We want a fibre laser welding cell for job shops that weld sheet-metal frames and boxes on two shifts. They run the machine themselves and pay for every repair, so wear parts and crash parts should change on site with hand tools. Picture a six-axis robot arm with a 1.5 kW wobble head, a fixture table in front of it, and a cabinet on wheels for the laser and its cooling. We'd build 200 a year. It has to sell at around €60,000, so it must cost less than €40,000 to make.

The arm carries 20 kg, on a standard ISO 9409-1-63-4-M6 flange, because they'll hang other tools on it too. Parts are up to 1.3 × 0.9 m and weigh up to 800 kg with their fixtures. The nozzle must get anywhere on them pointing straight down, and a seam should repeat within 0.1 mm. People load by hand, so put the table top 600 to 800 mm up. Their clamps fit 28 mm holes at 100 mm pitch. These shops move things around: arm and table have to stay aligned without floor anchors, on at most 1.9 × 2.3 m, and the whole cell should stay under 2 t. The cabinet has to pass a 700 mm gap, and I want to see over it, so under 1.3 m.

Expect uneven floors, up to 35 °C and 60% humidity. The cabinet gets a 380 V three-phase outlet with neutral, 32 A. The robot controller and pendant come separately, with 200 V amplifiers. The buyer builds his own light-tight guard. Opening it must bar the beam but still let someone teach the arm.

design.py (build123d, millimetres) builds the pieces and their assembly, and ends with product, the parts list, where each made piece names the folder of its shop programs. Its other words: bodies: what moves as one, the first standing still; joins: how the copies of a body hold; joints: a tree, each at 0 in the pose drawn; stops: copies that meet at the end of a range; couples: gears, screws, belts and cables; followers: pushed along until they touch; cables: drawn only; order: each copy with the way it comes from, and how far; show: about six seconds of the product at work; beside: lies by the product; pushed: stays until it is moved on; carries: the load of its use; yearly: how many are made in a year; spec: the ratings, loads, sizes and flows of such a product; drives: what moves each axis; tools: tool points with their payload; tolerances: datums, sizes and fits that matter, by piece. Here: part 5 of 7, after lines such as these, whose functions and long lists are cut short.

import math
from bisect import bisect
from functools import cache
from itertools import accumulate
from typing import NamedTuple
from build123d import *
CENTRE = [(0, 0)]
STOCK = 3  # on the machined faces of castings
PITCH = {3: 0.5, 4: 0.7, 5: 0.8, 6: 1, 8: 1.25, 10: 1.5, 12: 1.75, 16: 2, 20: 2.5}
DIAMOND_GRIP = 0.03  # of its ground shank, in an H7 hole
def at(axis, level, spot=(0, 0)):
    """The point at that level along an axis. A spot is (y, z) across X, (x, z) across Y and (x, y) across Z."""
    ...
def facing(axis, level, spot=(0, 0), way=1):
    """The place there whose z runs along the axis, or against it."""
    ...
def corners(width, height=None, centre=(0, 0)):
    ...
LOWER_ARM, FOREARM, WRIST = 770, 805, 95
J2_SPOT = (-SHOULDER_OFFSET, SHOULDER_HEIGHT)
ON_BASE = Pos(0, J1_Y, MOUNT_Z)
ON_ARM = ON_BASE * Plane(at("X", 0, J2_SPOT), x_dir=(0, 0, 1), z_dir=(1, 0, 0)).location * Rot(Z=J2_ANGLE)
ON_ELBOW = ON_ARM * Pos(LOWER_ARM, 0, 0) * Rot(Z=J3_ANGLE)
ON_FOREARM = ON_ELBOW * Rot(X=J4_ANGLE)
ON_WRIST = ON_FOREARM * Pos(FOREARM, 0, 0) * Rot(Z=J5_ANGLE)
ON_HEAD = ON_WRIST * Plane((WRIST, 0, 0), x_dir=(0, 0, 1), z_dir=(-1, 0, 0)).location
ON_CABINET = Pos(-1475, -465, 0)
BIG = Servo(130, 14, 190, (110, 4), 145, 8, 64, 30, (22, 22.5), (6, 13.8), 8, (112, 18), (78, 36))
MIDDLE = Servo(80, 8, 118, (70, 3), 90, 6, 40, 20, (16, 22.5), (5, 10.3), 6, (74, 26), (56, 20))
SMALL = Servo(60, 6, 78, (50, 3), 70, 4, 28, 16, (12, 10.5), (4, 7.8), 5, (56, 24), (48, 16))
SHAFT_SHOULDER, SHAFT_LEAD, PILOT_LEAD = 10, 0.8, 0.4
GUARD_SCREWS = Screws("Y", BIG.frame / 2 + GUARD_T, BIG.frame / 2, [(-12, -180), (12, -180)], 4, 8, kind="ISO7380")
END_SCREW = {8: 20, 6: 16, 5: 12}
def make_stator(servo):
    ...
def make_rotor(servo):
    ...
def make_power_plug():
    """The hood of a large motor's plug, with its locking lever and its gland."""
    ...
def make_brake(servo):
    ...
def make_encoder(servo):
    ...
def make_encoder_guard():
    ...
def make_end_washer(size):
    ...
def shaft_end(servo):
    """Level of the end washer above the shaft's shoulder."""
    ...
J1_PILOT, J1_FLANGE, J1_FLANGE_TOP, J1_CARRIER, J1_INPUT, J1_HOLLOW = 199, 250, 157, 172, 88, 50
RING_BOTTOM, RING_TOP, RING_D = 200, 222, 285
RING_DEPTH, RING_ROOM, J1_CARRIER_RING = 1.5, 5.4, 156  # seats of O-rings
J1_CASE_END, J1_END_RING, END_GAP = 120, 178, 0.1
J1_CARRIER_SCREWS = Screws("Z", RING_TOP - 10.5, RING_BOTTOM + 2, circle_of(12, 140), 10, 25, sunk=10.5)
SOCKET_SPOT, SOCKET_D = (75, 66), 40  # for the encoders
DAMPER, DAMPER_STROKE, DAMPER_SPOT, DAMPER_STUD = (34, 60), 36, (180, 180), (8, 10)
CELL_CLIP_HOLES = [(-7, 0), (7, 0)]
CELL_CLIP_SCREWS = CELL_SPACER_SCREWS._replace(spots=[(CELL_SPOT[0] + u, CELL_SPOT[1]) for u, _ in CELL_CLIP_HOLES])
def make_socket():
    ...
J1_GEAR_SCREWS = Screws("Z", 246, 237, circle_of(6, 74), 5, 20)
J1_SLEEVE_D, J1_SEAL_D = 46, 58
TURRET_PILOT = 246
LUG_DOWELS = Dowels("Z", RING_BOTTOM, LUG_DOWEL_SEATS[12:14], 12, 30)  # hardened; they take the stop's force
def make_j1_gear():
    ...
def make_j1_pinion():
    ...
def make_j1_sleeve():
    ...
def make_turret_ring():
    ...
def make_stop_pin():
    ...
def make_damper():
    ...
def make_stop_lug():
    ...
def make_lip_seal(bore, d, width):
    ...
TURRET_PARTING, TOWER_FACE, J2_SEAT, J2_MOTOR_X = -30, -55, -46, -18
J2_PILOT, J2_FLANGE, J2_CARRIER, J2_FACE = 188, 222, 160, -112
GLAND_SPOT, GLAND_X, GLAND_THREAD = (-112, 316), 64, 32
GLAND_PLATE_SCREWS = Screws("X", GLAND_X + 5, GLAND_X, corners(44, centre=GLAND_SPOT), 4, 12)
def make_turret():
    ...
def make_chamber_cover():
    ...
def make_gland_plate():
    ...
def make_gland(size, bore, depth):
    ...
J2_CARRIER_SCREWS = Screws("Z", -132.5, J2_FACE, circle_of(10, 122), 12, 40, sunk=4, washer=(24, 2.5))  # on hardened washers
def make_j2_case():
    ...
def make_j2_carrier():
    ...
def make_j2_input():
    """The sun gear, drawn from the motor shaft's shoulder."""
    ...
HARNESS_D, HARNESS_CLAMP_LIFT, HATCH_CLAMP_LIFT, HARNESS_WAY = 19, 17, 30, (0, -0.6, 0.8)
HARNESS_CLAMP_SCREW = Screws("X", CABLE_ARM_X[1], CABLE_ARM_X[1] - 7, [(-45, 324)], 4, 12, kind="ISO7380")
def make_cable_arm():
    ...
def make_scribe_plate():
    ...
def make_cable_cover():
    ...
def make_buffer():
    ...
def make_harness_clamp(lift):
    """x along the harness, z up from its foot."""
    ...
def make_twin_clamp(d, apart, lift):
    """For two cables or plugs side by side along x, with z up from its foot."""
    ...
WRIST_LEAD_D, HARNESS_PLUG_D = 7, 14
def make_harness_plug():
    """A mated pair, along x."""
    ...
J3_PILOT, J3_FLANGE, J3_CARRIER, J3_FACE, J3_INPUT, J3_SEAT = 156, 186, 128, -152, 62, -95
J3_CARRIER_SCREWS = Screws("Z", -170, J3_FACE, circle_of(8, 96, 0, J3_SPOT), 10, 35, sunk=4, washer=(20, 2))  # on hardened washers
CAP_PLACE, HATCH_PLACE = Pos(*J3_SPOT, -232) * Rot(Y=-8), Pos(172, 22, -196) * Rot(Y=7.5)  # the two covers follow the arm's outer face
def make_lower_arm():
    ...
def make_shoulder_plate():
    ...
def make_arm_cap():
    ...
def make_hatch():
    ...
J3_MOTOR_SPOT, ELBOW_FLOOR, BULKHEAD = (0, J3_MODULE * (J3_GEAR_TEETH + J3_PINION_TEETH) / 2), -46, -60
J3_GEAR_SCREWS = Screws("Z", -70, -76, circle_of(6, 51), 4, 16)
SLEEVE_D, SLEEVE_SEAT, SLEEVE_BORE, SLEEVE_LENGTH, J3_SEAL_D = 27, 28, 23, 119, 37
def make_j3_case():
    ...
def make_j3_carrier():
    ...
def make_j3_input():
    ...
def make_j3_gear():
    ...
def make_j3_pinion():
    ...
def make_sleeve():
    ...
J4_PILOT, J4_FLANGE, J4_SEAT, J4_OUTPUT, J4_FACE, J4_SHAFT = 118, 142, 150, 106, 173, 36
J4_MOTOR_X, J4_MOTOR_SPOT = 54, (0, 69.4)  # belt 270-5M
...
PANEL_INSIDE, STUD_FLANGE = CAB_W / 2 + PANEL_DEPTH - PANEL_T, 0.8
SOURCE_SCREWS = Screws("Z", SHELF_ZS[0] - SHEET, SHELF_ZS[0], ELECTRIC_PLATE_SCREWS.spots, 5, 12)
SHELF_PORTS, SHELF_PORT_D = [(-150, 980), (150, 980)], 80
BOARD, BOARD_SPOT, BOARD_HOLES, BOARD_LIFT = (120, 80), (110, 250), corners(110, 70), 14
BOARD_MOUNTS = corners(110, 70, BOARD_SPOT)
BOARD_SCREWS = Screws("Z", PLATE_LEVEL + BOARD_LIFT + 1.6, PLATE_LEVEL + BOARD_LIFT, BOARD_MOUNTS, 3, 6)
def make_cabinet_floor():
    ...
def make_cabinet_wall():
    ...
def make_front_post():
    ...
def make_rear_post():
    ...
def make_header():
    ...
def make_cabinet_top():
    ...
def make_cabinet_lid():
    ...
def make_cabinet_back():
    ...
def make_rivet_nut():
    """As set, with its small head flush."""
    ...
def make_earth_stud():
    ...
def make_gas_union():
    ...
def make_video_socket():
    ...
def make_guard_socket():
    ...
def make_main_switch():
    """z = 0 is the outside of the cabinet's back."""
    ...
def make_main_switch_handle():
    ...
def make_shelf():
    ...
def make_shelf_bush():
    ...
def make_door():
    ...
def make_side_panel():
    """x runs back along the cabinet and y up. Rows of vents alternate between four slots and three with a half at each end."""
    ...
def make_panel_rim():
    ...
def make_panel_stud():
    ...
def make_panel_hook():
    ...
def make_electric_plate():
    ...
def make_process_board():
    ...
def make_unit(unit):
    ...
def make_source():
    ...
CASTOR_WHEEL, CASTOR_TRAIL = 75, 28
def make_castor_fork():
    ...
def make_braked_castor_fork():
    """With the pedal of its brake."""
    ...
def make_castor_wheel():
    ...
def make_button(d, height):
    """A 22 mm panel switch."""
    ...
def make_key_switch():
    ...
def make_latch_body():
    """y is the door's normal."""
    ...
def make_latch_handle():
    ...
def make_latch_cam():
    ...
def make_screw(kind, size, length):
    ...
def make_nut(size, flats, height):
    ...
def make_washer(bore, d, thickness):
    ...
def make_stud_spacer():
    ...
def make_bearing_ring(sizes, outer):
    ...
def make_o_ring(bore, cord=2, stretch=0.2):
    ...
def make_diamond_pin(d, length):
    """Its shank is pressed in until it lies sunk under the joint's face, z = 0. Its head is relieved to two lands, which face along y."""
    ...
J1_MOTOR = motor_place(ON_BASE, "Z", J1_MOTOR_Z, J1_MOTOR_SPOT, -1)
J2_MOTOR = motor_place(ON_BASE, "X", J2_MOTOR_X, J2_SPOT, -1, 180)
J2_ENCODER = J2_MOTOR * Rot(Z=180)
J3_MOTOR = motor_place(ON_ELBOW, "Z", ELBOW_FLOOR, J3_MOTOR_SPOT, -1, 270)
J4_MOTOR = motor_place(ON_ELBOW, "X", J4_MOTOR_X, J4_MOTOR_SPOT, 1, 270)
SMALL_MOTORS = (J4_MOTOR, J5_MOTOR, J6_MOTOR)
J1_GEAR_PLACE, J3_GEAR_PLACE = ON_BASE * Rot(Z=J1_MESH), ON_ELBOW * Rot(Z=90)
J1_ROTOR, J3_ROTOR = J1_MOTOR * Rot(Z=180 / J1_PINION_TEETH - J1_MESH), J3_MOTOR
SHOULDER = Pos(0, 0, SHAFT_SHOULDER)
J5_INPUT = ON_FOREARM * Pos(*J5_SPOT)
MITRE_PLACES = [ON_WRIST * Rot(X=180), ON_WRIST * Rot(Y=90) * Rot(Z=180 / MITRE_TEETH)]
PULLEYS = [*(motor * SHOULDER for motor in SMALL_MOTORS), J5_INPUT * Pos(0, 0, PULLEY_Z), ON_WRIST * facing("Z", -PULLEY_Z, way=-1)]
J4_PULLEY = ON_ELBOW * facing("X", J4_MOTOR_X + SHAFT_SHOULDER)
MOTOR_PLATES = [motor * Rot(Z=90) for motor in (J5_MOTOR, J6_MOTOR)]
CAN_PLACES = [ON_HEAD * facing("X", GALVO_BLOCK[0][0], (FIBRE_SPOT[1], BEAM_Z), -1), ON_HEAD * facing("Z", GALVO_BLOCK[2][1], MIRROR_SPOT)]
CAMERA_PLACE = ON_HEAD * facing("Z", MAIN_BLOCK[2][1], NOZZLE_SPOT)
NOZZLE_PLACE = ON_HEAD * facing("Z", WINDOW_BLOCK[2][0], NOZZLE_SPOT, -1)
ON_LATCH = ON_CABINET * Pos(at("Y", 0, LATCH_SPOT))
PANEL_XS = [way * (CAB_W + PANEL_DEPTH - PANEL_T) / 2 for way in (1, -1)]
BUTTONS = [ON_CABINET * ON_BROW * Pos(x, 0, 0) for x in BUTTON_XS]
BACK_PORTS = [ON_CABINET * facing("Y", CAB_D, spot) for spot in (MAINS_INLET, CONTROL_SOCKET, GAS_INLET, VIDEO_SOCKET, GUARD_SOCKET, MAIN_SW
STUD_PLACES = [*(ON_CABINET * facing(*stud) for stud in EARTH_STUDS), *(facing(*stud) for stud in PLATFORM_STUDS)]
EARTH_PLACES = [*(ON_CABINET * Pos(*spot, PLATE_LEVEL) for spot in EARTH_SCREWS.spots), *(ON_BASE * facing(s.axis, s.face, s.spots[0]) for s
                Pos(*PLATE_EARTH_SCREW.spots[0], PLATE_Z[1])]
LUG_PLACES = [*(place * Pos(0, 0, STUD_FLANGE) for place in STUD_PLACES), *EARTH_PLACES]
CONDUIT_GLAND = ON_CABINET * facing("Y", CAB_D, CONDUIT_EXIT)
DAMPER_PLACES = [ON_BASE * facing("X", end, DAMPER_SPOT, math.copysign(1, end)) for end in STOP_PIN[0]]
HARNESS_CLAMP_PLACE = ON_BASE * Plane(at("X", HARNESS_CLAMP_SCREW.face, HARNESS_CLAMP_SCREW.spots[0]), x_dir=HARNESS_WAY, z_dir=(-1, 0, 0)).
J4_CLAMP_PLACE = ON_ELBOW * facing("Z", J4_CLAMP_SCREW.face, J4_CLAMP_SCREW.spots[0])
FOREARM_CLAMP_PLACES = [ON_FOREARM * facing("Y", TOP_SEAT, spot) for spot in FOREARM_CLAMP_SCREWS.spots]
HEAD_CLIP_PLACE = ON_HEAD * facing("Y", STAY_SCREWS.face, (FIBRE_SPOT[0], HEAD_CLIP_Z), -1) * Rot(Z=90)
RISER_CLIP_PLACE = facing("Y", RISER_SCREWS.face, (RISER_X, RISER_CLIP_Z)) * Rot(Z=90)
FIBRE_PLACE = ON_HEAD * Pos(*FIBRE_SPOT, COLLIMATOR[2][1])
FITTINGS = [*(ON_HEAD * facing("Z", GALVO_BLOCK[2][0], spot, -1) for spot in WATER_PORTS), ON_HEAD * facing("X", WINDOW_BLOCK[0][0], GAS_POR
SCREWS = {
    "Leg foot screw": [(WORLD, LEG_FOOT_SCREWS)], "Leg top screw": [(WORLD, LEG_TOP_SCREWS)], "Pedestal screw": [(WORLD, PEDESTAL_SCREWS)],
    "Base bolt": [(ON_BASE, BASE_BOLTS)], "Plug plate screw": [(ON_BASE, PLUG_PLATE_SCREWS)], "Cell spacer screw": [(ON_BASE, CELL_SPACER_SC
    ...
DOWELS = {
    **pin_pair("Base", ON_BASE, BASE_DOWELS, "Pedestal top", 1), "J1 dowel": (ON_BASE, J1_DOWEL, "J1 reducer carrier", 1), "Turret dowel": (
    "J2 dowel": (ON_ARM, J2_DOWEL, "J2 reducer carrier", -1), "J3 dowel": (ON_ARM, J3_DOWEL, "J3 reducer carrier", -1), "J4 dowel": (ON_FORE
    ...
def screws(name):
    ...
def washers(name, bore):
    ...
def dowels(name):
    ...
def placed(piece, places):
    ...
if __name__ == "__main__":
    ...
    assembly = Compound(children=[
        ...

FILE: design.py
        ON_BASE * make_turret_ring(),  # Turret ring-1
        ON_BASE * make_stop_lug(),  # Stop lug-1
        ON_BASE * make_stop_pin(),  # Stop pin-1
        *placed(make_damper(), DAMPER_PLACES),  # Stop damper
        ON_BASE * Pos(0, 0, RING_TOP + RING_DEPTH / 2) * make_o_ring(TURRET_PILOT),  # Turret O-ring-1
        J1_GEAR_PLACE * make_j1_gear(),  # J1 gear-1
        ON_BASE * Pos(0, 0, J1_GEAR_SCREWS.face) * make_lip_seal(J1_SLEEVE_D, J1_SEAL_D, 7),  # J1 lip seal-1
        ON_BASE * make_j1_sleeve(),  # J1 cable sleeve-1
        ON_BASE * make_turret(),  # Turret-1
        *placed(make_stator(BIG), [J1_MOTOR, J2_MOTOR]),  # Large stator
        *placed(make_rotor(BIG), [J1_ROTOR, J2_MOTOR]),  # Large rotor
        *placed(make_brake(BIG), [J1_MOTOR, J2_MOTOR]),  # Large brake
        *placed(make_encoder(BIG), [J1_MOTOR, J2_ENCODER]),  # Large encoder
        *placed(make_power_plug(), [J1_MOTOR, J2_MOTOR]),  # Large power plug
        J1_MOTOR * make_encoder_guard(),  # Encoder guard-1
        J1_ROTOR * SHOULDER * make_j1_pinion(),  # J1 pinion-1
        J1_ROTOR * SHOULDER * Pos(0, 0, shaft_end(BIG)) * make_end_washer(BIG.end_thread),  # J1 pinion washer-1
        ON_BASE * make_j2_case(),  # J2 reducer case-1
        ON_ARM * make_j2_carrier(),  # J2 reducer carrier-1
        J2_MOTOR * SHOULDER * make_j2_input(),  # J2 reducer input-1
        ON_BASE * facing("X", J2_SEAT + RING_DEPTH / 2, J2_SPOT) * make_o_ring(J2_PILOT),  # J2 O-ring-1
        ON_BASE * make_gland_plate(),  # Gland plate-1
        ON_BASE * make_chamber_cover(),  # Chamber cover-1
        ON_BASE * facing("X", GLAND_PLATE_SCREWS.head, GLAND_SPOT) * make_gland(GLAND_THREAD, 27, 9),  # Cable gland-1
        ON_BASE * make_cable_arm(),  # Cable arm-1
        ON_BASE * make_cable_cover(),  # Cable cover-1
        ON_BASE * make_scribe_plate(),  # Scribe plate-1
        HARNESS_CLAMP_PLACE * make_harness_clamp(HARNESS_CLAMP_LIFT),  # Harness clamp-1
        *placed(make_buffer(), [frame * facing(s.axis, s.face, s.spots[0], s.out) for name in ("J2 buffer screw", "J3 buffer screw") for frame, s in SCREWS[name]]),  # Buffer
        ON_ARM * make_lower_arm(),  # Lower arm-1
        ON_ARM * make_shoulder_plate(),  # Shoulder plate-1
        ON_ARM * HATCH_PLACE * make_hatch(),  # Hatch-1
        ON_ARM * HATCH_PLACE * make_harness_clamp(HATCH_CLAMP_LIFT),  # Hatch clamp-1
        *washers("J2 carrier screw", 13),  # J2 carrier washer
        *washers("J3 carrier screw", 10.5),  # J3 carrier washer
        ON_ARM * CAP_PLACE * make_arm_cap(),  # Arm cap-1
        ON_ELBOW * make_j3_case(),  # J3 reducer case-1
        ON_ARM * make_j3_carrier(),  # J3 reducer carrier-1
        J3_GEAR_PLACE * make_j3_input(),  # J3 reducer input-1
        ON_ELBOW * Pos(0, 0, J3_SEAT + RING_DEPTH / 2) * make_o_ring(J3_PILOT),  # J3 O-ring-1
        J3_GEAR_PLACE * make_j3_gear(),  # J3 gear-1
        ON_ELBOW * Pos(0, 0, J3_GEAR_SCREWS.face) * make_lip_seal(SLEEVE_D, J3_SEAL_D, 5),  # J3 lip seal-1
        *placed(make_sleeve(), [ON_ELBOW * Pos(0, 0, ELBOW_FLOOR), ON_FOREARM * facing("X", HUB_X)]),  # Cable sleeve
        ON_ELBOW * make_elbow(),  # Elbow-1
        *placed(make_screw("ISO4026", 6, 8), [ON_ELBOW * Pos(*spot, ELBOW_FLOOR + STOCK) for spot in J3_GREASE_SPOTS]),  # J3 grease plug
        J3_MOTOR * make_stator(MIDDLE),  # J3 stator-1
        J3_ROTOR * make_rotor(MIDDLE),  # J3 rotor-1
        J3_MOTOR * make_brake(MIDDLE),  # J3 brake-1
        J3_MOTOR * make_encoder(MIDDLE),  # J3 encoder-1
        J3_ROTOR * SHOULDER * make_j3_pinion(),  # J3 pinion-1
        J3_ROTOR * SHOULDER * Pos(0, 0, shaft_end(MIDDLE)) * make_end_washer(MIDDLE.end_thread),  # J3 pinion washer-1
        ON_ELBOW * make_elbow_cover(),  # Elbow cover-1
        ON_ELBOW * make_j4_bracket(),  # J4 motor bracket-1
        ON_ELBOW * make_j4_shim(),  # J4 shim-1
        J4_CLAMP_PLACE * make_twin_clamp(*J4_CLAMP),  # J4 clamp-1
        *placed(make_stator(SMALL), SMALL_MOTORS),  # Small stator
        *placed(make_rotor(SMALL), SMALL_MOTORS),  # Small rotor
        *placed(make_brake(SMALL), SMALL_MOTORS),  # Small brake
        *placed(make_encoder(SMALL), SMALL_MOTORS),  # Small encoder
        *placed(make_pulley(), PULLEYS),  # Pulley
        *placed(make_end_washer(SMALL.end_thread), [place * Pos(0, 0, shaft_end(SMALL)) for place in PULLEYS]),  # Pulley washer
        J4_PULLEY * make_j4_pulley(),  # J4 pulley-1
        ON_ELBOW * make_j4_key(),  # J4 key-1
        J4_PULLEY * facing("X", J4_SHAFT / 2 + 6, (0, J4_SET_SCREW_Z)) * make_screw("ISO4026", 5, 6),  # J4 set screw-1
        J4_MOTOR * SHOULDER * make_belt(J4_MOTOR_SPOT[1], J4_PULLEY_TEETH),  # J4 belt-1
        MOTOR_PLATES[0] * SHOULDER * make_belt(FOREARM - J5_MOTOR_X),  # J5 belt-1
        MOTOR_PLATES[1] * SHOULDER * make_belt(FOREARM - J6_MOTOR_X),  # J6 belt-1
        ON_ELBOW * make_j4_case(),  # J4 reducer case-1
        ON_ELBOW * facing("X", J4_CASE_END - END_GAP + RING_DEPTH / 2) * make_o_ring(J4_END_RING),  # J4 end O-ring-1
        ON_ELBOW * facing("X", J4_PILOT_RING_X) * make_o_ring(J4_PILOT_RING),  # J4 O-ring-1
        ON_FOREARM * make_j4_output(),  # J4 reducer output-1
        ON_ELBOW * make_j4_input(),  # J4 wave generator-1
        ON_FOREARM * make_j4_hub(),  # J4 hub-1
        ON_ELBOW * make_post_foot(),  # Post foot-1
        ON_ELBOW * facing("Y", POST_SCREWS.head, POST_SPOT, -1) * make_conduit_post(),  # Conduit post-1
        ON_ELBOW * make_saddle(),  # Saddle-1
        *placed(make_conduit_clip(CLIP_LIFT, CLIP_SCREWS.depth), [*(ON_ELBOW * facing("Y", CLIP_SCREWS.face, (x, CONDUIT_SPOT[1]), -1) for x in CLIP_XS), RISER_CLIP_PLACE]),  # Conduit clip
        ON_FOREARM * make_forearm(),  # Forearm-1
        *placed(make_harness_plug(), [ON_FOREARM * Pos(HARNESS_PLUG_X, TOP_SEAT + LEADS_LIFT, way * LEADS_APART / 2) for way in (-1, 1)]),  # Harness plug
        ON_FOREARM * make_top_cover(),  # Top cover-1
        FOREARM_CLAMP_PLACES[0] * make_twin_clamp(WRIST_LEAD_D, LEADS_APART, LEADS_LIFT),  # Forearm clamp-1

        FOREARM_CLAMP_PLACES[1] * make_twin_clamp(HARNESS_PLUG_D, LEADS_APART, LEADS_LIFT),  # Plug clip-1
        *placed(make_side_cover(), [ON_FOREARM, ON_FOREARM * Rot(X=180)]),  # Side cover
        *placed(make_motor_plate(), MOTOR_PLATES),  # Motor plate
        ON_FOREARM * make_j5_case(),  # J5 reducer case-1
        ON_WRIST * make_j5_output(),  # J5 reducer output-1
        J5_INPUT * make_j5_input(),  # J5 wave generator-1
        ON_WRIST * make_wrist(),  # Wrist-1
        *placed(make_screw("ISO4026", 6, 8), [ON_WRIST * facing("Y", way * WAIST, way=way) for way in (1, -1)]),  # Wrist grease plug
        ON_WRIST * make_trunnion(),  # Trunnion-1
        ON_WRIST * Pos(0, 0, TRUNNION_END - MITRE_SEAL[2]) * make_lip_seal(*MITRE_SEAL),  # Mitre lip seal-1
        J5_INPUT * Pos(0, 0, -59) * make_bearing_ring(FORK_BEARING, True),  # Fork bearing outer ring-1
        ON_WRIST * Pos(0, 0, -59) * make_bearing_ring(FORK_BEARING, False),  # Fork bearing inner ring-1
        *placed(make_bearing_ring(MITRE_BEARING, True), [ON_WRIST * facing("Z", z, way=-1) for z in MITRE_BEARING_ZS]),  # Mitre bearing outer ring
        *placed(make_bearing_ring(MITRE_BEARING, False), [ON_WRIST * facing("Z", z, way=-1) for z in MITRE_BEARING_ZS]),  # Mitre bearing inner ring
        ON_WRIST * make_mitre_shaft(),  # Mitre shaft-1
        ON_WRIST * Pos(0, 0, MITRE_BEARING_ZS[1]) * make_mitre_spacer(),  # Mitre spacer-1
        ON_WRIST * Pos(0, 0, -PULLEY_Z) * make_washer(MITRE_SPACER_BORE, 15, PULLEY_SPACER),  # Pulley spacer-1
        ON_WRIST * make_key(),  # Key-1
        *placed(make_mitre_gear(), MITRE_PLACES),  # Mitre gear
        *placed(make_screw("ISO4026", 4, 8), [place * facing("X", 11.5, (0, MITRE_SCREW)) for place in MITRE_PLACES]),  # Mitre set screw
        ON_WRIST * make_j6_case(),  # J6 reducer case-1
        ON_WRIST * make_j6_output(),  # J6 reducer output-1
        MITRE_PLACES[1] * make_j6_input(),  # J6 wave generator-1
        ON_WRIST * make_tool_flange(),  # Tool flange-1
        ON_HEAD * Pos(*TOOL_PIN[::-1]) * Rot(X=180) * make_diamond_pin(PIN_D, PIN_LENGTH),  # Tool pin-1
        ON_HEAD * make_bracket_top(),  # Bracket top-1
        ON_HEAD * make_bracket_front(),  # Bracket front-1
        ON_HEAD * make_bracket_web(),  # Bracket web-1
        ON_HEAD * make_main_block(),  # Main block-1
        ON_HEAD * make_galvo_block(),  # Galvo block-1
        ON_HEAD * make_galvo_lid(),  # Galvo lid-1
        ON_HEAD * make_collimator(),  # Collimator block-1
        ON_HEAD * make_window_block(),  # Window block-1
        ON_HEAD * make_drawer(),  # Window drawer-1
        ON_HEAD * Pos(*NOZZLE_SPOT, WINDOW_Z) * make_window(),  # Protective window-1
        *placed(make_can(), [place * Pos(0, 0, CLAMP_GAP) for place in CAN_PLACES]),  # Galvo can
        *placed(make_galvo(), [CAN_PLACES[0], CAN_PLACES[1] * Rot(Z=270)]),  # Galvo scanner
        ON_HEAD * Pos(*FIBRE_SPOT, COLLIMATOR[2][0]) * make_lens(COLLIMATOR_CELL),  # Collimating lens-1
        ON_HEAD * Pos(*NOZZLE_SPOT, MAIN_BLOCK[2][0]) * make_lens(LENS_CELL),  # Focusing lens-1
        *placed(make_o_ring(*LENS_RING, 0), [ON_HEAD * Pos(*spot, size[2][0] + cell + LENS_SQUEEZE / 2) for spot, size, cell in ((FIBRE_SPOT, COLLIMATOR, COLLIMATOR_CELL), (NOZZLE_SPOT, MAIN_BLOCK, LENS_CELL))]),  # Lens O-ring
        ON_HEAD * Pos(*NOZZLE_SPOT, SLOT_ROOF - RING_DEPTH / 2) * make_o_ring(*WINDOW_RING, 0),  # Window O-ring-1
        ON_HEAD * make_fold_mirror(),  # Fold mirror-1
        FIBRE_PLACE * make_fibre_socket(),  # Fibre socket-1
        ON_HEAD * make_conduit_stay(),  # Conduit stay-1
        HEAD_CLIP_PLACE * make_conduit_clip(HEAD_CLIP_LIFT, HEAD_CLIP_SCREWS.depth),  # Head clip-1
        CAMERA_PLACE * Pos(0, 0, CLAMP_GAP) * make_camera_tube(),  # Camera tube-1
        CAMERA_PLACE * make_camera(),  # Camera-1
        NOZZLE_PLACE * make_nozzle_tube(),  # Nozzle tube-1
        NOZZLE_PLACE * Pos(0, 0, NOZZLE_TUBE_TAP.mouth) * make_nozzle(),  # Nozzle-1
        *placed(make_fitting(), FITTINGS),  # Hose fitting
        ON_HEAD * facing("X", GALVO_BLOCK[0][1], WATER_PASSAGE) * make_screw("ISO4026", 5, 4),  # Water plug-1
        ON_HEAD * Pos(*LAMP_SPOT) * make_lamp(),  # Seam lamp-1
        ON_HEAD * facing("Z", -BRACKET_T, LAMP_SPOT, -1) * make_nut(8, 13, 6.8),  # Lamp nut-1
        ON_CABINET * make_cabinet_floor(),  # Cabinet floor-1
        *placed(make_cabinet_wall(), [ON_CABINET * Pos(x, 0, 0) for x in (CAB_IN, -CAB_W / 2)]),  # Cabinet wall
        *placed(make_front_post(), [ON_CABINET * Pos(*spot, FLOOR_TOP) for spot in CAB_POSTS[:2]]),  # Front post
        *placed(make_rear_post(), [ON_CABINET * Pos(*spot, FLOOR_TOP) for spot in CAB_POSTS[2:]]),  # Rear post
        ON_CABINET * make_header(),  # Door header-1
        *placed(make_shelf(), [ON_CABINET * Pos(0, 0, z) for z in SHELF_ZS]),  # Shelf
        ON_CABINET * make_cabinet_top(),  # Cabinet top-1
        ON_CABINET * make_cabinet_lid(),  # Cabinet lid-1
        ON_CABINET * make_cabinet_back(),  # Cabinet back-1
        *placed(make_side_panel(), [ON_CABINET * facing("X", way * (CAB_W / 2 + PANEL_DEPTH - PANEL_T / 2)) for way in (1, -1)]),  # Side panel
        *placed(make_panel_rim(), [ON_CABINET * Pos(x, 0, 0) for x in PANEL_XS]),  # Panel rim
        *placed(make_panel_stud(), [ON_CABINET * facing("X", s.face, spot, -s.out) for s in PANEL_SCREWS for spot in PANEL_HOOKS + s.spots]),  # Panel stud
        *placed(make_panel_hook(), [ON_CABINET * facing("X", s.face, spot, s.out) for s in PANEL_SCREWS for spot in PANEL_HOOKS]),  # Panel hook
        ON_CABINET * make_door(),  # Door-1
        *placed(make_washer(6.4, 12, DOOR_WASHER), [ON_CABINET * Pos(*DOOR_PIVOT, z) for z in (FLOOR_TOP, DOOR_Z[1])]),  # Door washer
        ON_LATCH * make_latch_body(),  # Latch body-1
        ON_LATCH * make_latch_handle(),  # Latch handle-1
        ON_LATCH * make_latch_cam(),  # Latch cam-1
        ON_LATCH * facing("Y", CAM_Y + 3) * make_washer(4.3, 12, 1),  # Cam washer-1
        *placed(make_castor_fork(), [ON_CABINET * Pos(*spot) for spot in CASTORS[1::2]]),  # Castor fork
        *placed(make_castor_wheel(), [ON_CABINET * Pos(x, y + CASTOR_TRAIL, CASTOR_WHEEL / 2) for x, y in CASTORS[1::2]]),  # Castor wheel
        *placed(make_braked_castor_fork(), [ON_CABINET * Pos(*spot) for spot in CASTORS[::2]]),  # Braked castor fork
        *placed(make_castor_wheel(), [ON_CABINET * Pos(x, y + CASTOR_TRAIL, CASTOR_WHEEL / 2) for x, y in CASTORS[::2]]),  # Braked castor wheel
        *placed(make_nut(12, 18, 10.8), [ON_CABINET * Pos(*spot, FLOOR_TOP) for spot in CASTORS]),  # Castor nut
        BUTTONS[0] * make_key_switch(),  # Key switch-1
        BUTTONS[1] * make_button(30, 20),  # Start button-1
        *placed(make_button(23, 16), BUTTONS[2:5]),  # Push button
        BUTTONS[5] * make_button(40, 32),  # Stop button-1
        *placed(make_nut(22, 27, 5), [*(place * facing("Z", -SHEET, way=-1) for place in BUTTONS), ON_LATCH * facing("Y", DOOR_T)]),  # Panel nut
        BACK_PORTS[0] * make_socket(),  # Mains inlet-1
        BACK_PORTS[2] * make_gas_union(),  # Gas union-1
        BACK_PORTS[2] * facing("Z", -SHEET, way=-1) * make_nut(UNION_THREAD, 19, 4),  # Union nut-1
        BACK_PORTS[3] * make_video_socket(),  # Video socket-1
        BACK_PORTS[3] * facing("Z", -SHEET, way=-1) * make_nut(BNC_THREAD[0], 16, 3),  # Video nut-1
        BACK_PORTS[4] * make_guard_socket(),  # Guard socket-1
        BACK_PORTS[4] * facing("Z", -SHEET, way=-1) * make_nut(GUARD_THREAD, 20, 4),  # Guard socket nut-1
        BACK_PORTS[5] * make_main_switch(),  # Main switch-1
        BACK_PORTS[5] * make_main_switch_handle(),  # Main switch handle-1
        *placed(make_rivet_nut(), [ON_CABINET * facing(s.axis, s.face, spot) for s in (BACK_SCREWS, ELECTRIC_PLATE_SCREWS) for spot in s.spots]),  # Rivet nut
        CONDUIT_GLAND * make_gland(50, CONDUIT_D, 10),  # Conduit gland-1
        CONDUIT_GLAND * facing("Z", -SHEET, way=-1) * make_nut(50, 58, 6),  # Conduit nut-1
        ON_CABINET * Pos(*COMPRESSOR.spot, FLOOR_TOP) * make_unit(COMPRESSOR),  # Compressor-1
        ON_CABINET * Pos(*PUMP.spot, FLOOR_TOP) * make_unit(PUMP),  # Pump-1
        ON_CABINET * Pos(*TANK.spot, FLOOR_TOP) * make_unit(TANK),  # Water tank-1
        ON_CABINET * Pos(*CONDENSER.spot, FLOOR_TOP) * make_unit(CONDENSER),  # Condenser-1
        ON_CABINET * Pos(*DRIER.spot, FLOOR_TOP) * make_unit(DRIER),  # Filter drier-1
        ON_CABINET * Pos(*EXPANSION_VALVE.spot, FLOOR_TOP) * make_unit(EXPANSION_VALVE),  # Expansion valve-1
        ON_CABINET * Pos(*BYPASS_VALVE.spot, FLOOR_TOP) * make_unit(BYPASS_VALVE),  # Bypass valve-1
        ON_CABINET * Pos(*FLOW_SWITCH.spot, FLOOR_TOP) * make_unit(FLOW_SWITCH),  # Flow switch-1
        ON_CABINET * Pos(*WATER_HEATER.spot, FLOOR_TOP) * make_unit(WATER_HEATER),  # Water heater-1
        ON_CABINET * make_source(),  # Laser source-1
        ON_CABINET * make_electric_plate(),  # Electric plate-1
        ON_CABINET * Pos(*SUPPLY.spot, PLATE_LEVEL) * make_unit(SUPPLY),  # Control supply-1
        ON_CABINET * Pos(*GALVO_SUPPLY.spot, PLATE_LEVEL) * make_unit(GALVO_SUPPLY),  # Galvo driver-1
        ON_CABINET * Pos(*BREAKER.spot, PLATE_LEVEL) * make_unit(BREAKER),  # Circuit breaker-1
        ON_CABINET * Pos(*BRANCH_BREAKER.spot, PLATE_LEVEL) * make_unit(BRANCH_BREAKER),  # Branch breaker-1
        *placed(make_unit(CONTACTOR), [ON_CABINET * Pos(*unit.spot, PLATE_LEVEL) for unit in (CONTACTOR, SECOND_CONTACTOR)]),  # Contactor
        *placed(make_unit(SAFETY_RELAY), [ON_CABINET * Pos(*unit.spot, PLATE_LEVEL) for unit in (SAFETY_RELAY, GUARD_RELAY)]),  # Safety relay
        ON_CABINET * Pos(*GAS_VALVE.spot, PLATE_LEVEL) * make_unit(GAS_VALVE),  # Gas valve-1
        ON_CABINET * Pos(*EARTH_BAR.spot, PLATE_LEVEL) * make_unit(EARTH_BAR),  # Earth bar-1
        *placed(make_earth_stud(), STUD_PLACES),  # Earth stud
        *placed(make_washer(5.3, 10, 1), LUG_PLACES),  # Earth lug
        *placed(make_washer(5.3, 10, 0.6), [place * Pos(0, 0, 1) for place in LUG_PLACES]),  # Earth lock washer
        *placed(make_washer(5.3, 10, 1), [place * Pos(0, 0, 1.6) for place in EARTH_PLACES]),  # Earth washer
        *placed(make_nut(5, 8, 4.7), [place * Pos(0, 0, STUD_FLANGE + 1.6) for place in STUD_PLACES]),  # Earth nut
        *placed(make_shelf_bush(), [ON_CABINET * Pos(*spot, z) for z in SHELF_ZS for spot in SHELF_PORTS]),  # Shelf bush
        *placed(make_stud_spacer(), [ON_CABINET * Pos(*spot, PLATE_LEVEL) for spot in BOARD_MOUNTS]),  # Board spacer
        ON_CABINET * Pos(*BOARD_SPOT, BOARD_SCREWS.face) * make_process_board(),  # Process board-1
        *dowels("Base dowel"),  # Base dowel
        *dowels("Base diamond pin"),  # Base diamond pin
        *dowels("J1 dowel"),  # J1 dowel
        *dowels("Turret dowel"),  # Turret dowel
        *dowels("J2 dowel"),  # J2 dowel
        *dowels("J3 dowel"),  # J3 dowel
        *dowels("J4 dowel"),  # J4 dowel
        *dowels("Forearm dowel"),  # Forearm dowel
        *dowels("J5 dowel"),  # J5 dowel
        *dowels("J6 dowel"),  # J6 dowel
        *dowels("Galvo block dowel"),  # Galvo block dowel
        *dowels("Galvo block diamond pin"),  # Galvo block diamond pin
        *dowels("Collimator dowel"),  # Collimator dowel
        *dowels("Collimator diamond pin"),  # Collimator diamond pin
        *dowels("Window block dowel"),  # Window block dowel
        *dowels("Window block diamond pin"),  # Window block diamond pin
        *dowels("Lug dowel"),  # Lug dowel
        *dowels("Cable arm dowel"),  # Cable arm dowel
        *screws("Leg foot screw"),  # Leg foot screw
        *screws("Leg top screw"),  # Leg top screw
        *screws("Pedestal screw"),  # Pedestal screw
        *screws("Base bolt"),  # Base bolt
        *screws("Plug plate screw"),  # Plug plate screw
        *screws("Cell spacer screw"),  # Cell spacer screw
        *screws("Cell board screw"),  # Cell board screw
        *screws("Cell clip screw"),  # Cell clip screw
        *screws("Cell lid screw"),  # Cell lid screw
        *screws("Power socket screw"),  # Power socket screw
        *screws("Base earth screw"),  # Base earth screw
        *screws("Base clamp screw"),  # Base clamp screw
        *screws("Harness clamp screw"),  # Harness clamp screw
        *screws("Hatch clamp screw"),  # Hatch clamp screw
        *screws("J1 case screw"),  # J1 case screw
        *screws("J1 carrier screw"),  # J1 carrier screw
        *screws("J1 gear screw"),  # J1 gear screw
        *screws("Lug screw"),  # Lug screw
        *screws("Turret screw"),  # Turret screw
        *screws("J1 motor screw"),  # J1 motor screw
        *screws("Guard screw"),  # Guard screw
        *screws("J1 pinion screw"),  # J1 pinion screw
        *screws("J2 case screw"),  # J2 case screw
        *screws("J2 motor screw"),  # J2 motor screw
        *screws("J2 carrier screw"),  # J2 carrier screw
        *screws("Gland plate screw"),  # Gland plate screw
        *screws("Cable arm screw"),  # Cable arm screw
        *screws("Cable cover screw"),  # Cable cover screw
        *screws("J2 buffer screw"),  # J2 buffer screw
        *screws("Shoulder plate screw"),  # Shoulder plate screw
        *screws("Hatch screw"),  # Hatch screw
        *screws("Arm cap screw"),  # Arm cap screw
        *screws("J3 carrier screw"),  # J3 carrier screw
        *screws("J3 case screw"),  # J3 case screw
        *screws("J3 gear screw"),  # J3 gear screw
        *screws("J3 motor screw"),  # J3 motor screw
        *screws("J3 pinion screw"),  # J3 pinion screw
        *screws("J3 buffer screw"),  # J3 buffer screw
        *screws("J4 case screw"),  # J4 case screw
        *screws("J4 bracket screw"),  # J4 bracket screw
        *screws("J4 motor screw"),  # J4 motor screw
        *screws("Elbow cover screw"),  # Elbow cover screw
        *screws("Post screw"),  # Post screw
        *screws("Clip screw"),  # Clip screw
        *screws("J4 hub screw"),  # J4 hub screw
        *screws("Forearm screw"),  # Forearm screw
        *screws("J5 case screw"),  # J5 case screw
        *screws("J5 motor screw"),  # J5 motor screw
        *screws("J6 motor screw"),  # J6 motor screw
        *screws("J5 plate screw"),  # J5 plate screw
        *screws("J6 plate screw"),  # J6 plate screw
        *screws("Pulley screw"),  # Pulley screw
        *screws("Side cover screw"),  # Side cover screw
        *screws("J5 output screw"),  # J5 output screw
        *screws("Trunnion screw"),  # Trunnion screw
        *screws("J6 case screw"),  # J6 case screw
        *screws("Flange screw"),  # Flange screw
        *screws("Bracket screw"),  # Bracket screw
        *screws("Head screw"),  # Head screw
        *screws("Galvo block screw"),  # Galvo block screw
        *screws("Collimator screw"),  # Collimator screw
        *screws("Window block screw"),  # Window block screw
        *screws("Galvo lid screw"),  # Galvo lid screw
        *screws("Fold mirror screw"),  # Fold mirror screw
        *screws("Drawer screw"),  # Drawer screw
        *screws("Panel screw"),  # Panel screw
        *screws("Back screw"),  # Back screw
        *screws("Door pivot"),  # Door pivot
        *screws("Chiller screw"),  # Chiller screw
        *screws("Source screw"),  # Source screw
        *screws("Electrics screw"),  # Electrics screw
        *screws("Electric plate screw"),  # Electric plate screw
        *screws("Board screw"),  # Board screw
        *screws("Earth screw"),  # Earth screw
        *screws("Cam screw"),  # Cam screw
        *screws("Main switch screw"),  # Main switch screw
        *screws("Riser clip screw"),  # Riser clip screw
        *screws("Stay screw"),  # Stay screw
        *screws("Head clip screw"),  # Head clip screw
        *screws("Chamber cover screw"),  # Chamber cover screw
        *screws("Scribe plate screw"),  # Scribe plate screw
        *screws("J4 clamp screw"),  # J4 clamp screw
        *screws("Top cover screw"),  # Top cover screw
        *screws("Forearm clamp screw"),  # Forearm clamp screw
    ])

# ---------------------------------------------------------------- the product

IVORY, GREY, BLACK, WHITE, SILVER = "#f2f0e2 paint", "#505052 paint", "#333335 paint", "#ececec paint", "aluminium"
STEEL, PLATE, SHEET_STEEL, IRON, ALLOY, ALUMINIUM = "mild steel S235", "structural steel S355", "steel DC01", "cast iron", "aluminium A356", "aluminium 6061-T6"  # A356 castings leave the foundry heat treated to T6
GEAR_STEEL, SHAFT_STEEL, STAINLESS = "case-hardening steel 16MnCr5", "steel C45", "stainless steel 303"
# Cut edges of the sheet and plate that is too large to tumble are broken 0.2 to 0.5 with a flap disc or brush before coating; these breaks aren't drawn
MADE = [
    (STEEL, GREY, ["Base plate", "Leg", "Leg plug", "Pedestal foot", "Column front", "Column side", "Pedestal top", "Riser lug"]),
    (PLATE, "dark grey phosphated steel", ["Table top", "Long apron", "Short apron", "Long rib", "Cross rib", "Leg pad"]),
    (IRON, IVORY, ["Base", "Turret ring", "Turret"]),
    (ALLOY, IVORY, ["Cable arm", "Cable cover", "Lower arm", "Elbow", "Elbow cover", "Forearm", "Side cover", "Wrist"]),
    (ALUMINIUM, IVORY, ["Shoulder plate", "Arm cap", "Hatch", "Top cover", "Chamber cover", "Scribe plate", "Bracket top", "Bracket front", "Bracket web"]),
    (STEEL, IVORY, ["Plug plate", "Cell lid", "Encoder guard", "Post foot", "Conduit post", "Saddle"]),
    (PLATE, IVORY, ["Stop lug"]),
    (SHAFT_STEEL, IVORY, ["J4 hub", "Tool flange"]),
    (STEEL, "blackened steel", ["Gland plate"]),
    (GEAR_STEEL, "steel", ["J1 gear", "J1 pinion", "J3 gear", "J3 pinion"]),
    (SHAFT_STEEL, "blackened steel", ["Stop pin", "Trunnion", "Mitre shaft", "Mitre spacer"]),
    (SHAFT_STEEL, "steel", ["J1 cable sleeve", "Cable sleeve"]),
    (ALUMINIUM, SILVER, ["J4 motor bracket", "Motor plate", "Main block", "Galvo block", "Galvo lid", "Collimator block", "Window block", "Window drawer", "Galvo can", "Camera tube", "Conduit stay"]),
    (STAINLESS, "stainless steel", ["Nozzle tube"]),
    ("copper", "copper", ["Nozzle"]),
    (STEEL, BLACK, ["Cabinet floor", "Front post", "Rear post", "Door header"]),
    (SHEET_STEEL, BLACK, ["Cabinet wall", "Shelf", "Cabinet top", "Cabinet lid", "Cabinet back", "Door"]),
    (SHEET_STEEL, WHITE, ["Side panel", "Panel rim"]),
    (STEEL, WHITE, ["Panel stud"]),
    (STEEL, "zinc steel", ["Electric plate"]),
    (SHEET_STEEL, "blackened steel", ["J4 shim"]),
    ("FR4", "green", ["Cell board", "Process board"]),
]
MATERIAL = {name: material for material, _, names in MADE for name in names}


def folder(name):
    return name.lower().replace(" ", "_")


def threads(axis, start, end, d, spots=CENTRE, pitch=0, male=False):
    return [{"male": male, "d": d, "pitch": pitch or PITCH[d], "from": tuple(at(axis, start, spot)), "to": tuple(at(axis, end, spot))} for spot in spots]


def threads_for(s):
    return threads(s.axis, s.face, s.face - s.out * s.depth, s.size, s.spots)


def shaft_thread(servo, shoulder):
    end = shoulder + servo.shaft[1]
    return threads("Z", end, end - END_SCREW[servo.end_thread], servo.end_thread)


def bought(name, grams, finish="steel", material="steel", own=()):
    return {"bought": name, "grams": grams, "finish": finish, "material": material, **({"threads": list(own)} if own else {})}


def servo_parts(prefix, servo, name, grams):
    return {f"{prefix} stator": bought(name, grams[0], "black paint", own=threads_for(GUARD_SCREWS) if servo is BIG else ()), f"{prefix} rotor": bought(name, grams[1], own=shaft_thread(servo, SHAFT_SHOULDER)),
            f"{prefix} brake": bought(name, grams[2], "black paint"), f"{prefix} encoder": bought(name, grams[3], "black plastic")}


def reducer_parts(names, name, grams, output_screws, input_threads=(), finish="steel"):
    return {names[0]: bought(name, grams[0], finish), names[1]: bought(name, grams[1], own=threads_for(output_screws)), names[2]: bought(name, grams[2], own=input_threads)}


def cycloidal(axis):
    return [f"{axis} reducer case", f"{axis} reducer carrier", f"{axis} reducer input"]


def strain_wave(axis):
    return [f"{axis} reducer case", f"{axis} reducer output", f"{axis} wave generator"]


def switch(name, finish):
    return bought(name, 60, finish, "plastic", threads("Z", 0, -14, 22, pitch=1.5, male=True))


def chiller_unit(unit, *kind):
    return bought(*kind, own=threads("Z", 0, LUG_NUT, unit.screw, unit.holes))


def ring_nut(size, height, grams, finish="steel"):
    return bought(f"lock nut M{size}x1.5", grams, finish, own=threads("Z", 0, height, size, pitch=1.5))


def diamond_pin(d, length):
    return bought(f"hardened diamond locating pin {d}x{length} with press-fit shank, ground to {d + DIAMOND_GRIP:g} h6", round(0.005 * d * d * length, 1))


def o_ring(bore, cord=2):
    return {"bought": f"ORING {bore}x{cord}", "material": "rubber NBR", "finish": "black rubber"}


J1_RATIO, J2_RATIO, J3_RATIO, J4_RATIO, J5_RATIO, J6_RATIO = 36.75, 145.61, 33, 50, 100, 50
CASTOR, BRAKED_CASTOR, LATCH = "swivel castor 75 mm, stem M12, 90 kg", "swivel castor 75 mm with brake on wheel and swivel, stem M12, 90 kg", "quarter-turn handle latch 22 mm with key lock"
LARGE_MOTOR, ISOLATOR = "AC servo motor 130 mm, 200 V 3 kW 9.55 N m, with short keyed shaft, 24 V brake and absolute encoder", "four-pole main switch 400 V 40 A with padlockable handle"
PLATED = ["J1 case screw", "Lug screw", "J1 motor screw", "J2 motor screw", "Gland plate screw", "Cable cover screw", "Scribe plate screw", "Shoulder plate screw", "Hatch screw", "Arm cap screw", "Elbow cover screw",
          "Forearm screw", "Side cover screw", "Top cover screw", "Forearm clamp screw", "J6 case screw"]  # zinc flake, which leaves class 12.9 tough
PIECES = {
    **{name: {"folder": folder(name), "material": material, "finish": finish} for material, finish, names in MADE for name in names},
    **{name: {"bought": f"{sets[0][1].kind} M{sets[0][1].size}x{sets[0][1].length}", **({"finish": "zinc steel"} if name in PLATED else {})} for name, sets in SCREWS.items()},
    **{name: diamond_pin(pins.d, pins.length) if pins.pilot else {"bought": f"ISO2338 {pins.d}x{pins.length}"} for name, (_, pins, _, _) in DOWELS.items()},
    "Lug dowel": bought(f"hardened dowel pin ISO 8734 {LUG_DOWELS.d}m6x{LUG_DOWELS.length}", 26),
    "J2 carrier washer": {"bought": "ISO7089 M12"}, "J3 carrier washer": {"bought": "ISO7089 M10"},  # 300 HV
    **servo_parts("Large", BIG, LARGE_MOTOR, (8200, 2900, 1200, 300)), "Large power plug": bought(LARGE_MOTOR, 90, "grey paint", "aluminium"),
    **servo_parts("J3", MIDDLE, "AC servo motor 80 mm, 200 V 1 kW 3.18 N m, with short keyed shaft, 24 V brake and absolute encoder", (2100, 800, 600, 100)),
    **servo_parts("Small", SMALL, "AC servo motor 60 mm, 200 V 400 W 1.27 N m, with short keyed shaft, 24 V brake and absolute encoder", (900, 300, 350, 70)),
    **reducer_parts(cycloidal("J1"), "hollow cycloidal reducer 100C, 36.75:1, 980 N m", (6500, 10500, 2500), J1_CARRIER_SCREWS, threads_for(J1_GEAR_SCREWS), IVORY),
    **reducer_parts(cycloidal("J2"), "cycloidal reducer 125N, 145.61:1, 1225 N m", (4200, 9200, 500), J2_CARRIER_SCREWS),
    **reducer_parts(cycloidal("J3"), "hollow cycloidal reducer 40C, 33:1, 400 N m", (3100, 5400, 1000), J3_CARRIER_SCREWS, threads_for(J3_GEAR_SCREWS)),
    **reducer_parts(strain_wave("J4"), "hollow strain wave reducer 32, 50:1, 99 N m, with crossed roller bearing for 580 N m", (1300, 1400, 600), J4_HUB_SCREWS),
    **reducer_parts(strain_wave("J5"), "strain wave reducer 20, 100:1, 52 N m, with crossed roller bearing", (520, 330, 130), J5_OUTPUT_SCREWS, shaft_thread(SMALL, PULLEY_Z)),
    **reducer_parts(strain_wave("J6"), "strain wave reducer 20, 50:1, 33 N m, with crossed roller bearing", (480, 360, 140), FLANGE_SCREWS, finish=IVORY),
    "Levelling foot": bought("levelling foot 105 mm, M20, 15 kN", 900, "chrome", own=threads("Z", 52, PLATE_Z[1] - 1, FOOT_THREAD, male=True)),
    "Pedestal screw": bought("countersunk socket screw M16x45", 80, "blackened steel", own=threads("Z", -9, -PEDESTAL_SCREWS.length, PEDESTAL_SCREWS.size, male=True)),
    "Base washer": {"bought": "ISO7089 M16"}, "Foot nut": {"bought": "ISO4035 M20"},
    "Conduit grommet": bought("grommet for a 72 mm hole in 20 mm plate", 19, "black rubber", "rubber NBR"),
    "Grease plug": bought("grease plug DIN 906 M10x1", 4, own=threads("Z", 0, -8, 10, pitch=1, male=True)),
    "Socket": bought("keyed circular panel socket M40, 37 signal contacts of 5 A", 140, "zinc steel", own=threads("Z", 0, -16, SOCKET_D, pitch=1.5, male=True)),
    "Power socket": bought("heavy-duty panel socket 24B, 500 V: 6 contacts of 70 A, 3 of 40 A, 16 of 16 A and earth", 380, "grey paint", "aluminium"),
    "Cell": bought("primary lithium cell ER26500, 3.6 V 8.5 Ah, with fuse, lead and plug", 56, "#6a3fa0 plastic"),
    "Cell clip": bought("snap clip for a 26 mm cell", 6, "black plastic", "PA6", threads("Z", 0, CELL_CLIP_SCREWS.depth, 3, CELL_CLIP_HOLES)),
    **{name: bought(f"hinged cable clamp for 19 mm, {lift} high", grams, "black plastic", "PA6", threads("Z", 0, HARNESS_CLAMP_SCREW.depth, 4))
       for name, lift, grams in (("Harness clamp", HARNESS_CLAMP_LIFT, 4), ("Hatch clamp", HATCH_CLAMP_LIFT, 7))},
    "Base clamp": bought("hinged cable clamp with lined jaws for two looms of 18 to 20 mm, 38 high", 70, SILVER, "aluminium"),
    "Harness plug": bought("keyed in-line cable plug and socket, 12 contacts, 250 V 10 A", 8, "black plastic", "PA6"),
    **{name: bought(kind, grams, "black plastic", "PA6", threads("Z", 0, HARNESS_CLAMP_SCREW.depth, 4)) for name, kind, grams in (
        ("J4 clamp", "hinged cable clamp for two 7 mm cables, 36 high", 7), ("Forearm clamp", "hinged cable clamp for two 7 mm cables, 20 high", 6), ("Plug clip", "hinged clip for two 14 mm plugs, 20 high", 5))},

    "Guard socket": bought("keyed panel socket M12 with 8 contacts, rear thread M16x1.5", 22, "chrome", "brass", threads("Z", 0, -14, GUARD_THREAD, pitch=1.5, male=True)), "Guard socket nut": ring_nut(GUARD_THREAD, 4, 5),
    "Main switch": bought(ISOLATOR, 220, "grey plastic", "PA6 V0", threads("Z", -SHEET, -SHEET - SWITCH_SCREWS.depth, 4, corners(48))), "Main switch handle": bought(ISOLATOR, 60, "#e01818 plastic", "PA6"),
    "Panel hook": bought("shoulder screw DIN 923 M6x2.5", 6, "zinc steel", own=threads("Z", 0, -HOOK_THREAD, 6, male=True)),
    "Stop damper": bought("single-use crash damper 34 x 60 with stud M8: 1300 J in 36 mm, 45 kN", 85, "black plastic", "TPU", threads("Z", 0, -DAMPER_STUD[1], DAMPER_STUD[0], male=True)),
    "Video socket": bought("BNC panel socket 75 ohm", 12, "chrome", "brass", threads("Z", 0, -14, BNC_THREAD[0], pitch=BNC_THREAD[1], male=True)),
    "Video nut": bought("panel nut 1/2-28", 2, "chrome", "brass", threads("Z", 0, 3, BNC_THREAD[0], pitch=BNC_THREAD[1])),
    "Mains inlet": bought("keyed circular panel inlet M40, five pins, 400 V 32 A", 140, "zinc steel", own=threads("Z", 0, -16, SOCKET_D, pitch=1.5, male=True)),
    "Socket nut": ring_nut(SOCKET_D, 6, 27),
    "Cell spacer": bought("hexagon spacer M3x14", 2, "brass", "brass", threads("Z", 0, 14, 3)),
    "Board spacer": bought("hexagon spacer M3x14 with stud", 2, "brass", "brass", threads("Z", BOARD_LIFT, 6, 3) + threads("Z", 0, -3.5, 3, male=True)),
    "J1 O-ring": o_ring(J1_PILOT), "Turret O-ring": o_ring(TURRET_PILOT), "J2 O-ring": o_ring(J2_PILOT), "J3 O-ring": o_ring(J3_PILOT),
    "J1 carrier O-ring": o_ring(J1_CARRIER_RING), "Large motor O-ring": o_ring(BIG.pilot[0]), "J3 motor O-ring": o_ring(MIDDLE.pilot[0]), "Lens O-ring": o_ring(*LENS_RING), "Window O-ring": o_ring(*WINDOW_RING),
    "J1 end O-ring": o_ring(J1_END_RING), "J4 end O-ring": o_ring(J4_END_RING), "J4 O-ring": o_ring(J4_PILOT_RING),
    "Mitre lip seal": bought("radial shaft seal 15x24x5", 2, "black rubber", "rubber NBR"),
    "J1 lip seal": bought("radial shaft seal 46x58x7", 9, "black rubber", "rubber NBR"),
    "J3 lip seal": bought("radial shaft seal 27x37x5", 4, "black rubber", "rubber NBR"),
    "J1 pinion washer": bought("washer ISO 7094 size 8", 13), "J3 pinion washer": bought("washer ISO 7094 size 6", 5), "Pulley washer": bought("washer ISO 7094 size 5", 4),
    "Cable gland": bought("split cable gland M32x1.5 with a slit four-hole insert, for cables with their plugs on", 40, "grey plastic", "PA6", threads("Z", 0, -9, GLAND_THREAD, pitch=1.5, male=True)),  # its insert is drawn as one bore
    "Gas union": bought("push-in bulkhead union M14x1.5 for 6 mm hose", 28, "chrome", "brass", threads("Z", 0, -14, UNION_THREAD, pitch=1.5, male=True)),
    "Union nut": ring_nut(UNION_THREAD, 4, 5),
    "Rivet nut": {**bought("blind rivet nut M4 with small head", 1, "zinc steel", own=threads("Z", -2.5, -8, 4)), "set": True},
    "Conduit gland": bought("clamping conduit gland M50x1.5 for 38 mm", 80, "black plastic", "PA6", threads("Z", 0, -10, 50, pitch=1.5, male=True)),
    "Conduit nut": ring_nut(50, 6, 45),
    "Buffer": bought("urethane stop pad 26x26x16 with a steel bush", 12, "#e0b050 plastic", "TPU"),
    "Pulley": bought("timing pulley HTD 5M, 20 teeth, bore 12 with keyway", 22, SILVER, "aluminium"),
    "J4 pulley": bought("timing pulley HTD 5M, 32 teeth, without flanges, bore 36 with keyway", 60, SILVER, "aluminium", threads("X", J4_SHAFT / 2, 25, 5, [(0, J4_SET_SCREW_Z)])),
    "J4 set screw": {"bought": "ISO4026 M5x6"}, "Mitre set screw": {"bought": "ISO4026 M4x8"}, "Water plug": {"bought": "ISO4026 M5x4"}, "Fixture hole plug": {"bought": "ISO4026 M8x8"}, "J3 grease plug": {"bought": "ISO4026 M6x8"},
    "Wrist grease plug": {"bought": "ISO4026 M6x8"},
    "J4 belt": bought("timing belt HTD 270-5M-9", 10, "black rubber", "rubber CR"),
    "J5 belt": bought("timing belt HTD 650-5M-9", 23, "black rubber", "rubber CR"),
    "J6 belt": bought("timing belt HTD 475-5M-9", 17, "black rubber", "rubber CR"),
    "Conduit clip": bought("hinged conduit holder with ribbed jaws for 38 mm, 30 high", 25, IVORY, "PA6", threads("Z", 0, CLIP_SCREWS.depth, 4, CLIP_HOLES)),
    "Head clip": bought("hinged conduit holder with ribbed jaws for 38 mm, 26 high", 22, "black plastic", "PA6", threads("Z", 0, HEAD_CLIP_SCREWS.depth, 4, CLIP_HOLES)),
    "Fork bearing outer ring": bought("ball bearing 6812-2RS 60x78x10", 65), "Fork bearing inner ring": bought("ball bearing 6812-2RS 60x78x10", 40),
    "Mitre bearing outer ring": bought("ball bearing 6901-2RS 12x24x6", 8), "Mitre bearing inner ring": bought("ball bearing 6901-2RS 12x24x6", 3),
    "Pulley spacer": bought("bearing spacer ring 12x15x2", 1),
    "Key": bought("parallel key DIN 6885 A 4x4x8", 1), "J4 key": bought("parallel key DIN 6885 A 4x4x10", 1),
    "Mitre gear": bought("hardened mitre gear, module 1.5, 20 teeth, bore 8", 60, own=threads("X", MITRE_BORE / 2, 12.5, 4, [(0, MITRE_SCREW)])),
    "Tool pin": diamond_pin(PIN_D, PIN_LENGTH),
    "Protective window": bought("protective window, fused silica 30 x 3", 5, "clear", "glass"),
    "Collimating lens": bought("collimating lens f 60 in its cell, fused silica", 80, "clear", "glass"),
    "Focusing lens": bought("focusing lens f 220 in its cell, fused silica", 35, "clear", "glass"),
    "Fold mirror": bought("dichroic mirror 45 degrees in its cartridge", 130, SILVER, "aluminium"),
    "Galvo scanner": bought("galvanometer scanner 15 V with 25 x 18 mirror, locating pin and thermal probe", 180),
    "Fibre socket": bought("QBH fibre socket with water-cooled plug", 400, "chrome", own=threads("Z", 0, -10, CAN_THREAD, pitch=FINE_PITCH, male=True) + threads("X", QBH_BOSS, QBH_BOSS - 6, 5, QBH_PORTS)),
    "Camera": bought("tube camera 22 mm with lens and video output, 24 V 2 W", 70, "black plastic", "aluminium"),
    "Hose fitting": bought("push-in fitting M5 for 6 mm hose", 7, "chrome", "brass", threads("Z", 0, -4, 5, male=True)),
    "Seam lamp": bought("gooseneck LED lamp 24 V 5 W", 320, IVORY, "aluminium", threads("Z", 0, -20, 8, male=True)),
    "Lamp nut": {"bought": "ISO4032 M8"}, "Castor nut": {"bought": "ISO4032 M12"}, "Door washer": {"bought": "NYLON M6"}, "Cam washer": bought("washer ISO 7093 size 4", 1),
    "Latch body": bought(LATCH, 70, "black plastic", "zinc", threads("Y", 0, 24, 22, pitch=1.5, male=True)),
    "Latch handle": bought(LATCH, 90, "chrome", "zinc", threads("Y", CAM_Y + 2.8, CAM_Y - 10, 4)),
    "Earth lock washer": bought("toothed lock washer DIN 6797 size 5", 0.3), "Shelf bush": bought("snap bush for an 80 mm hole", 12, "black plastic", "PA6"),
    "Earth lug": bought("ring terminal M5 of the earth wire", 0.5, "brass", "brass"), "Earth washer": {"bought": "ISO7089 M5"}, "Earth nut": {"bought": "ISO4032 M5"},
    "Earth stud": bought("weld-on earth stud M5x12 with a 13 mm contact flange", 3, own=threads("Z", STUD_FLANGE, 12, 5, male=True)),
    "Latch cam": bought("latch cam 37 mm", 16, "zinc steel"),
    "Castor fork": bought(CASTOR, 300, "zinc steel", own=threads("Z", CAB_Z[0], CAB_Z[0] + 20, 12, male=True)),
    "Castor wheel": bought(CASTOR, 130, "light grey plastic", "PA6"),
    "Braked castor fork": bought(BRAKED_CASTOR, 370, "zinc steel", own=threads("Z", CAB_Z[0], CAB_Z[0] + 20, 12, male=True)),
    "Braked castor wheel": bought(BRAKED_CASTOR, 130, "light grey plastic", "PA6"),
    "Key switch": switch("key switch 22 mm, two contacts, 24 V", "chrome"), "Start button": switch("lit push button 22 mm, 24 V", "#78d020 plastic"),
    "Push button": switch("push button 22 mm, 24 V", "#5fb020 plastic"), "Stop button": switch("emergency stop button 22 mm, two channels, 24 V", "#e01818 plastic"),
    "Panel nut": ring_nut(22, 5, 10),
    "Compressor": chiller_unit(COMPRESSOR, "rotary refrigerant compressor 230 V 1.5 kW with thermal cut-out and pressure switches", 17000, "black paint"),
    "Pump": chiller_unit(PUMP, "water pump 230 V 370 W", 8500, "#2a5aa0 paint"),
    "Water tank": chiller_unit(TANK, "water tank 18 l with evaporator coil, thermostat set to 28 C, level and flow switches", 5500, "white plastic", "HDPE"),
    "Condenser": chiller_unit(CONDENSER, "finned condenser with shroud and fan 230 V 120 W", 12000, SILVER, "aluminium"),
    "Filter drier": chiller_unit(DRIER, "refrigerant filter drier for 6 mm pipe, on its bracket", 350, "black paint"),
    "Expansion valve": chiller_unit(EXPANSION_VALVE, "thermostatic expansion valve for 4.5 kW of cooling, on its bracket", 400, "brass", "brass"),
    "Bypass valve": chiller_unit(BYPASS_VALVE, "hot-gas bypass solenoid valve 230 V 10 W, on its bracket", 450, "brass", "brass"),
    "Flow switch": chiller_unit(FLOW_SWITCH, "flow switch for 6 mm hose, 24 V reed contact, opens under 1 l/min, on its bracket", 180, "brass", "brass"),
    "Water heater": chiller_unit(WATER_HEATER, "in-line water heater 230 V 500 W for 6 mm hose, with thermostat and thermal cut-out, on its bracket", 550, "stainless steel", "stainless steel 304"),
    "Earth bar": bought("earth terminal bar, 10 ways of 16 mm2", 210, "brass", "brass"),
    "Laser source": bought("fibre laser source 1500 W 1064 nm with 0.05 mm fibre, 19 inch, 380 V 5 kW, water cooled at 28 C", 38000, "#24306a paint", own=threads_for(SOURCE_SCREWS)),
    "Control supply": bought("power supply 24 V 6.5 A", 600, SILVER), "Galvo driver": bought("two-axis galvanometer driver with wobble generator and 15 V supply", 650, SILVER),
    "Circuit breaker": bought("four-pole circuit breaker 400 V 25 A with 30 mA residual current trip", 450, "white plastic", "PA6 V0"), "Branch breaker": bought("two-pole circuit breaker 230 V 16 A", 230, "white plastic", "PA6 V0"),
    "Contactor": bought("safety contactor 400 V 25 A with mirror contact, coil 24 V", 400, "grey plastic", "PA6 V0"),
    "Safety relay": bought("two-channel safety relay 24 V with four contacts and monitored manual reset", 200, "#e8c020 plastic", "PA6 V0"), "Gas valve": bought("solenoid gas valve 24 V 5 W", 220, "brass", "brass"),
}
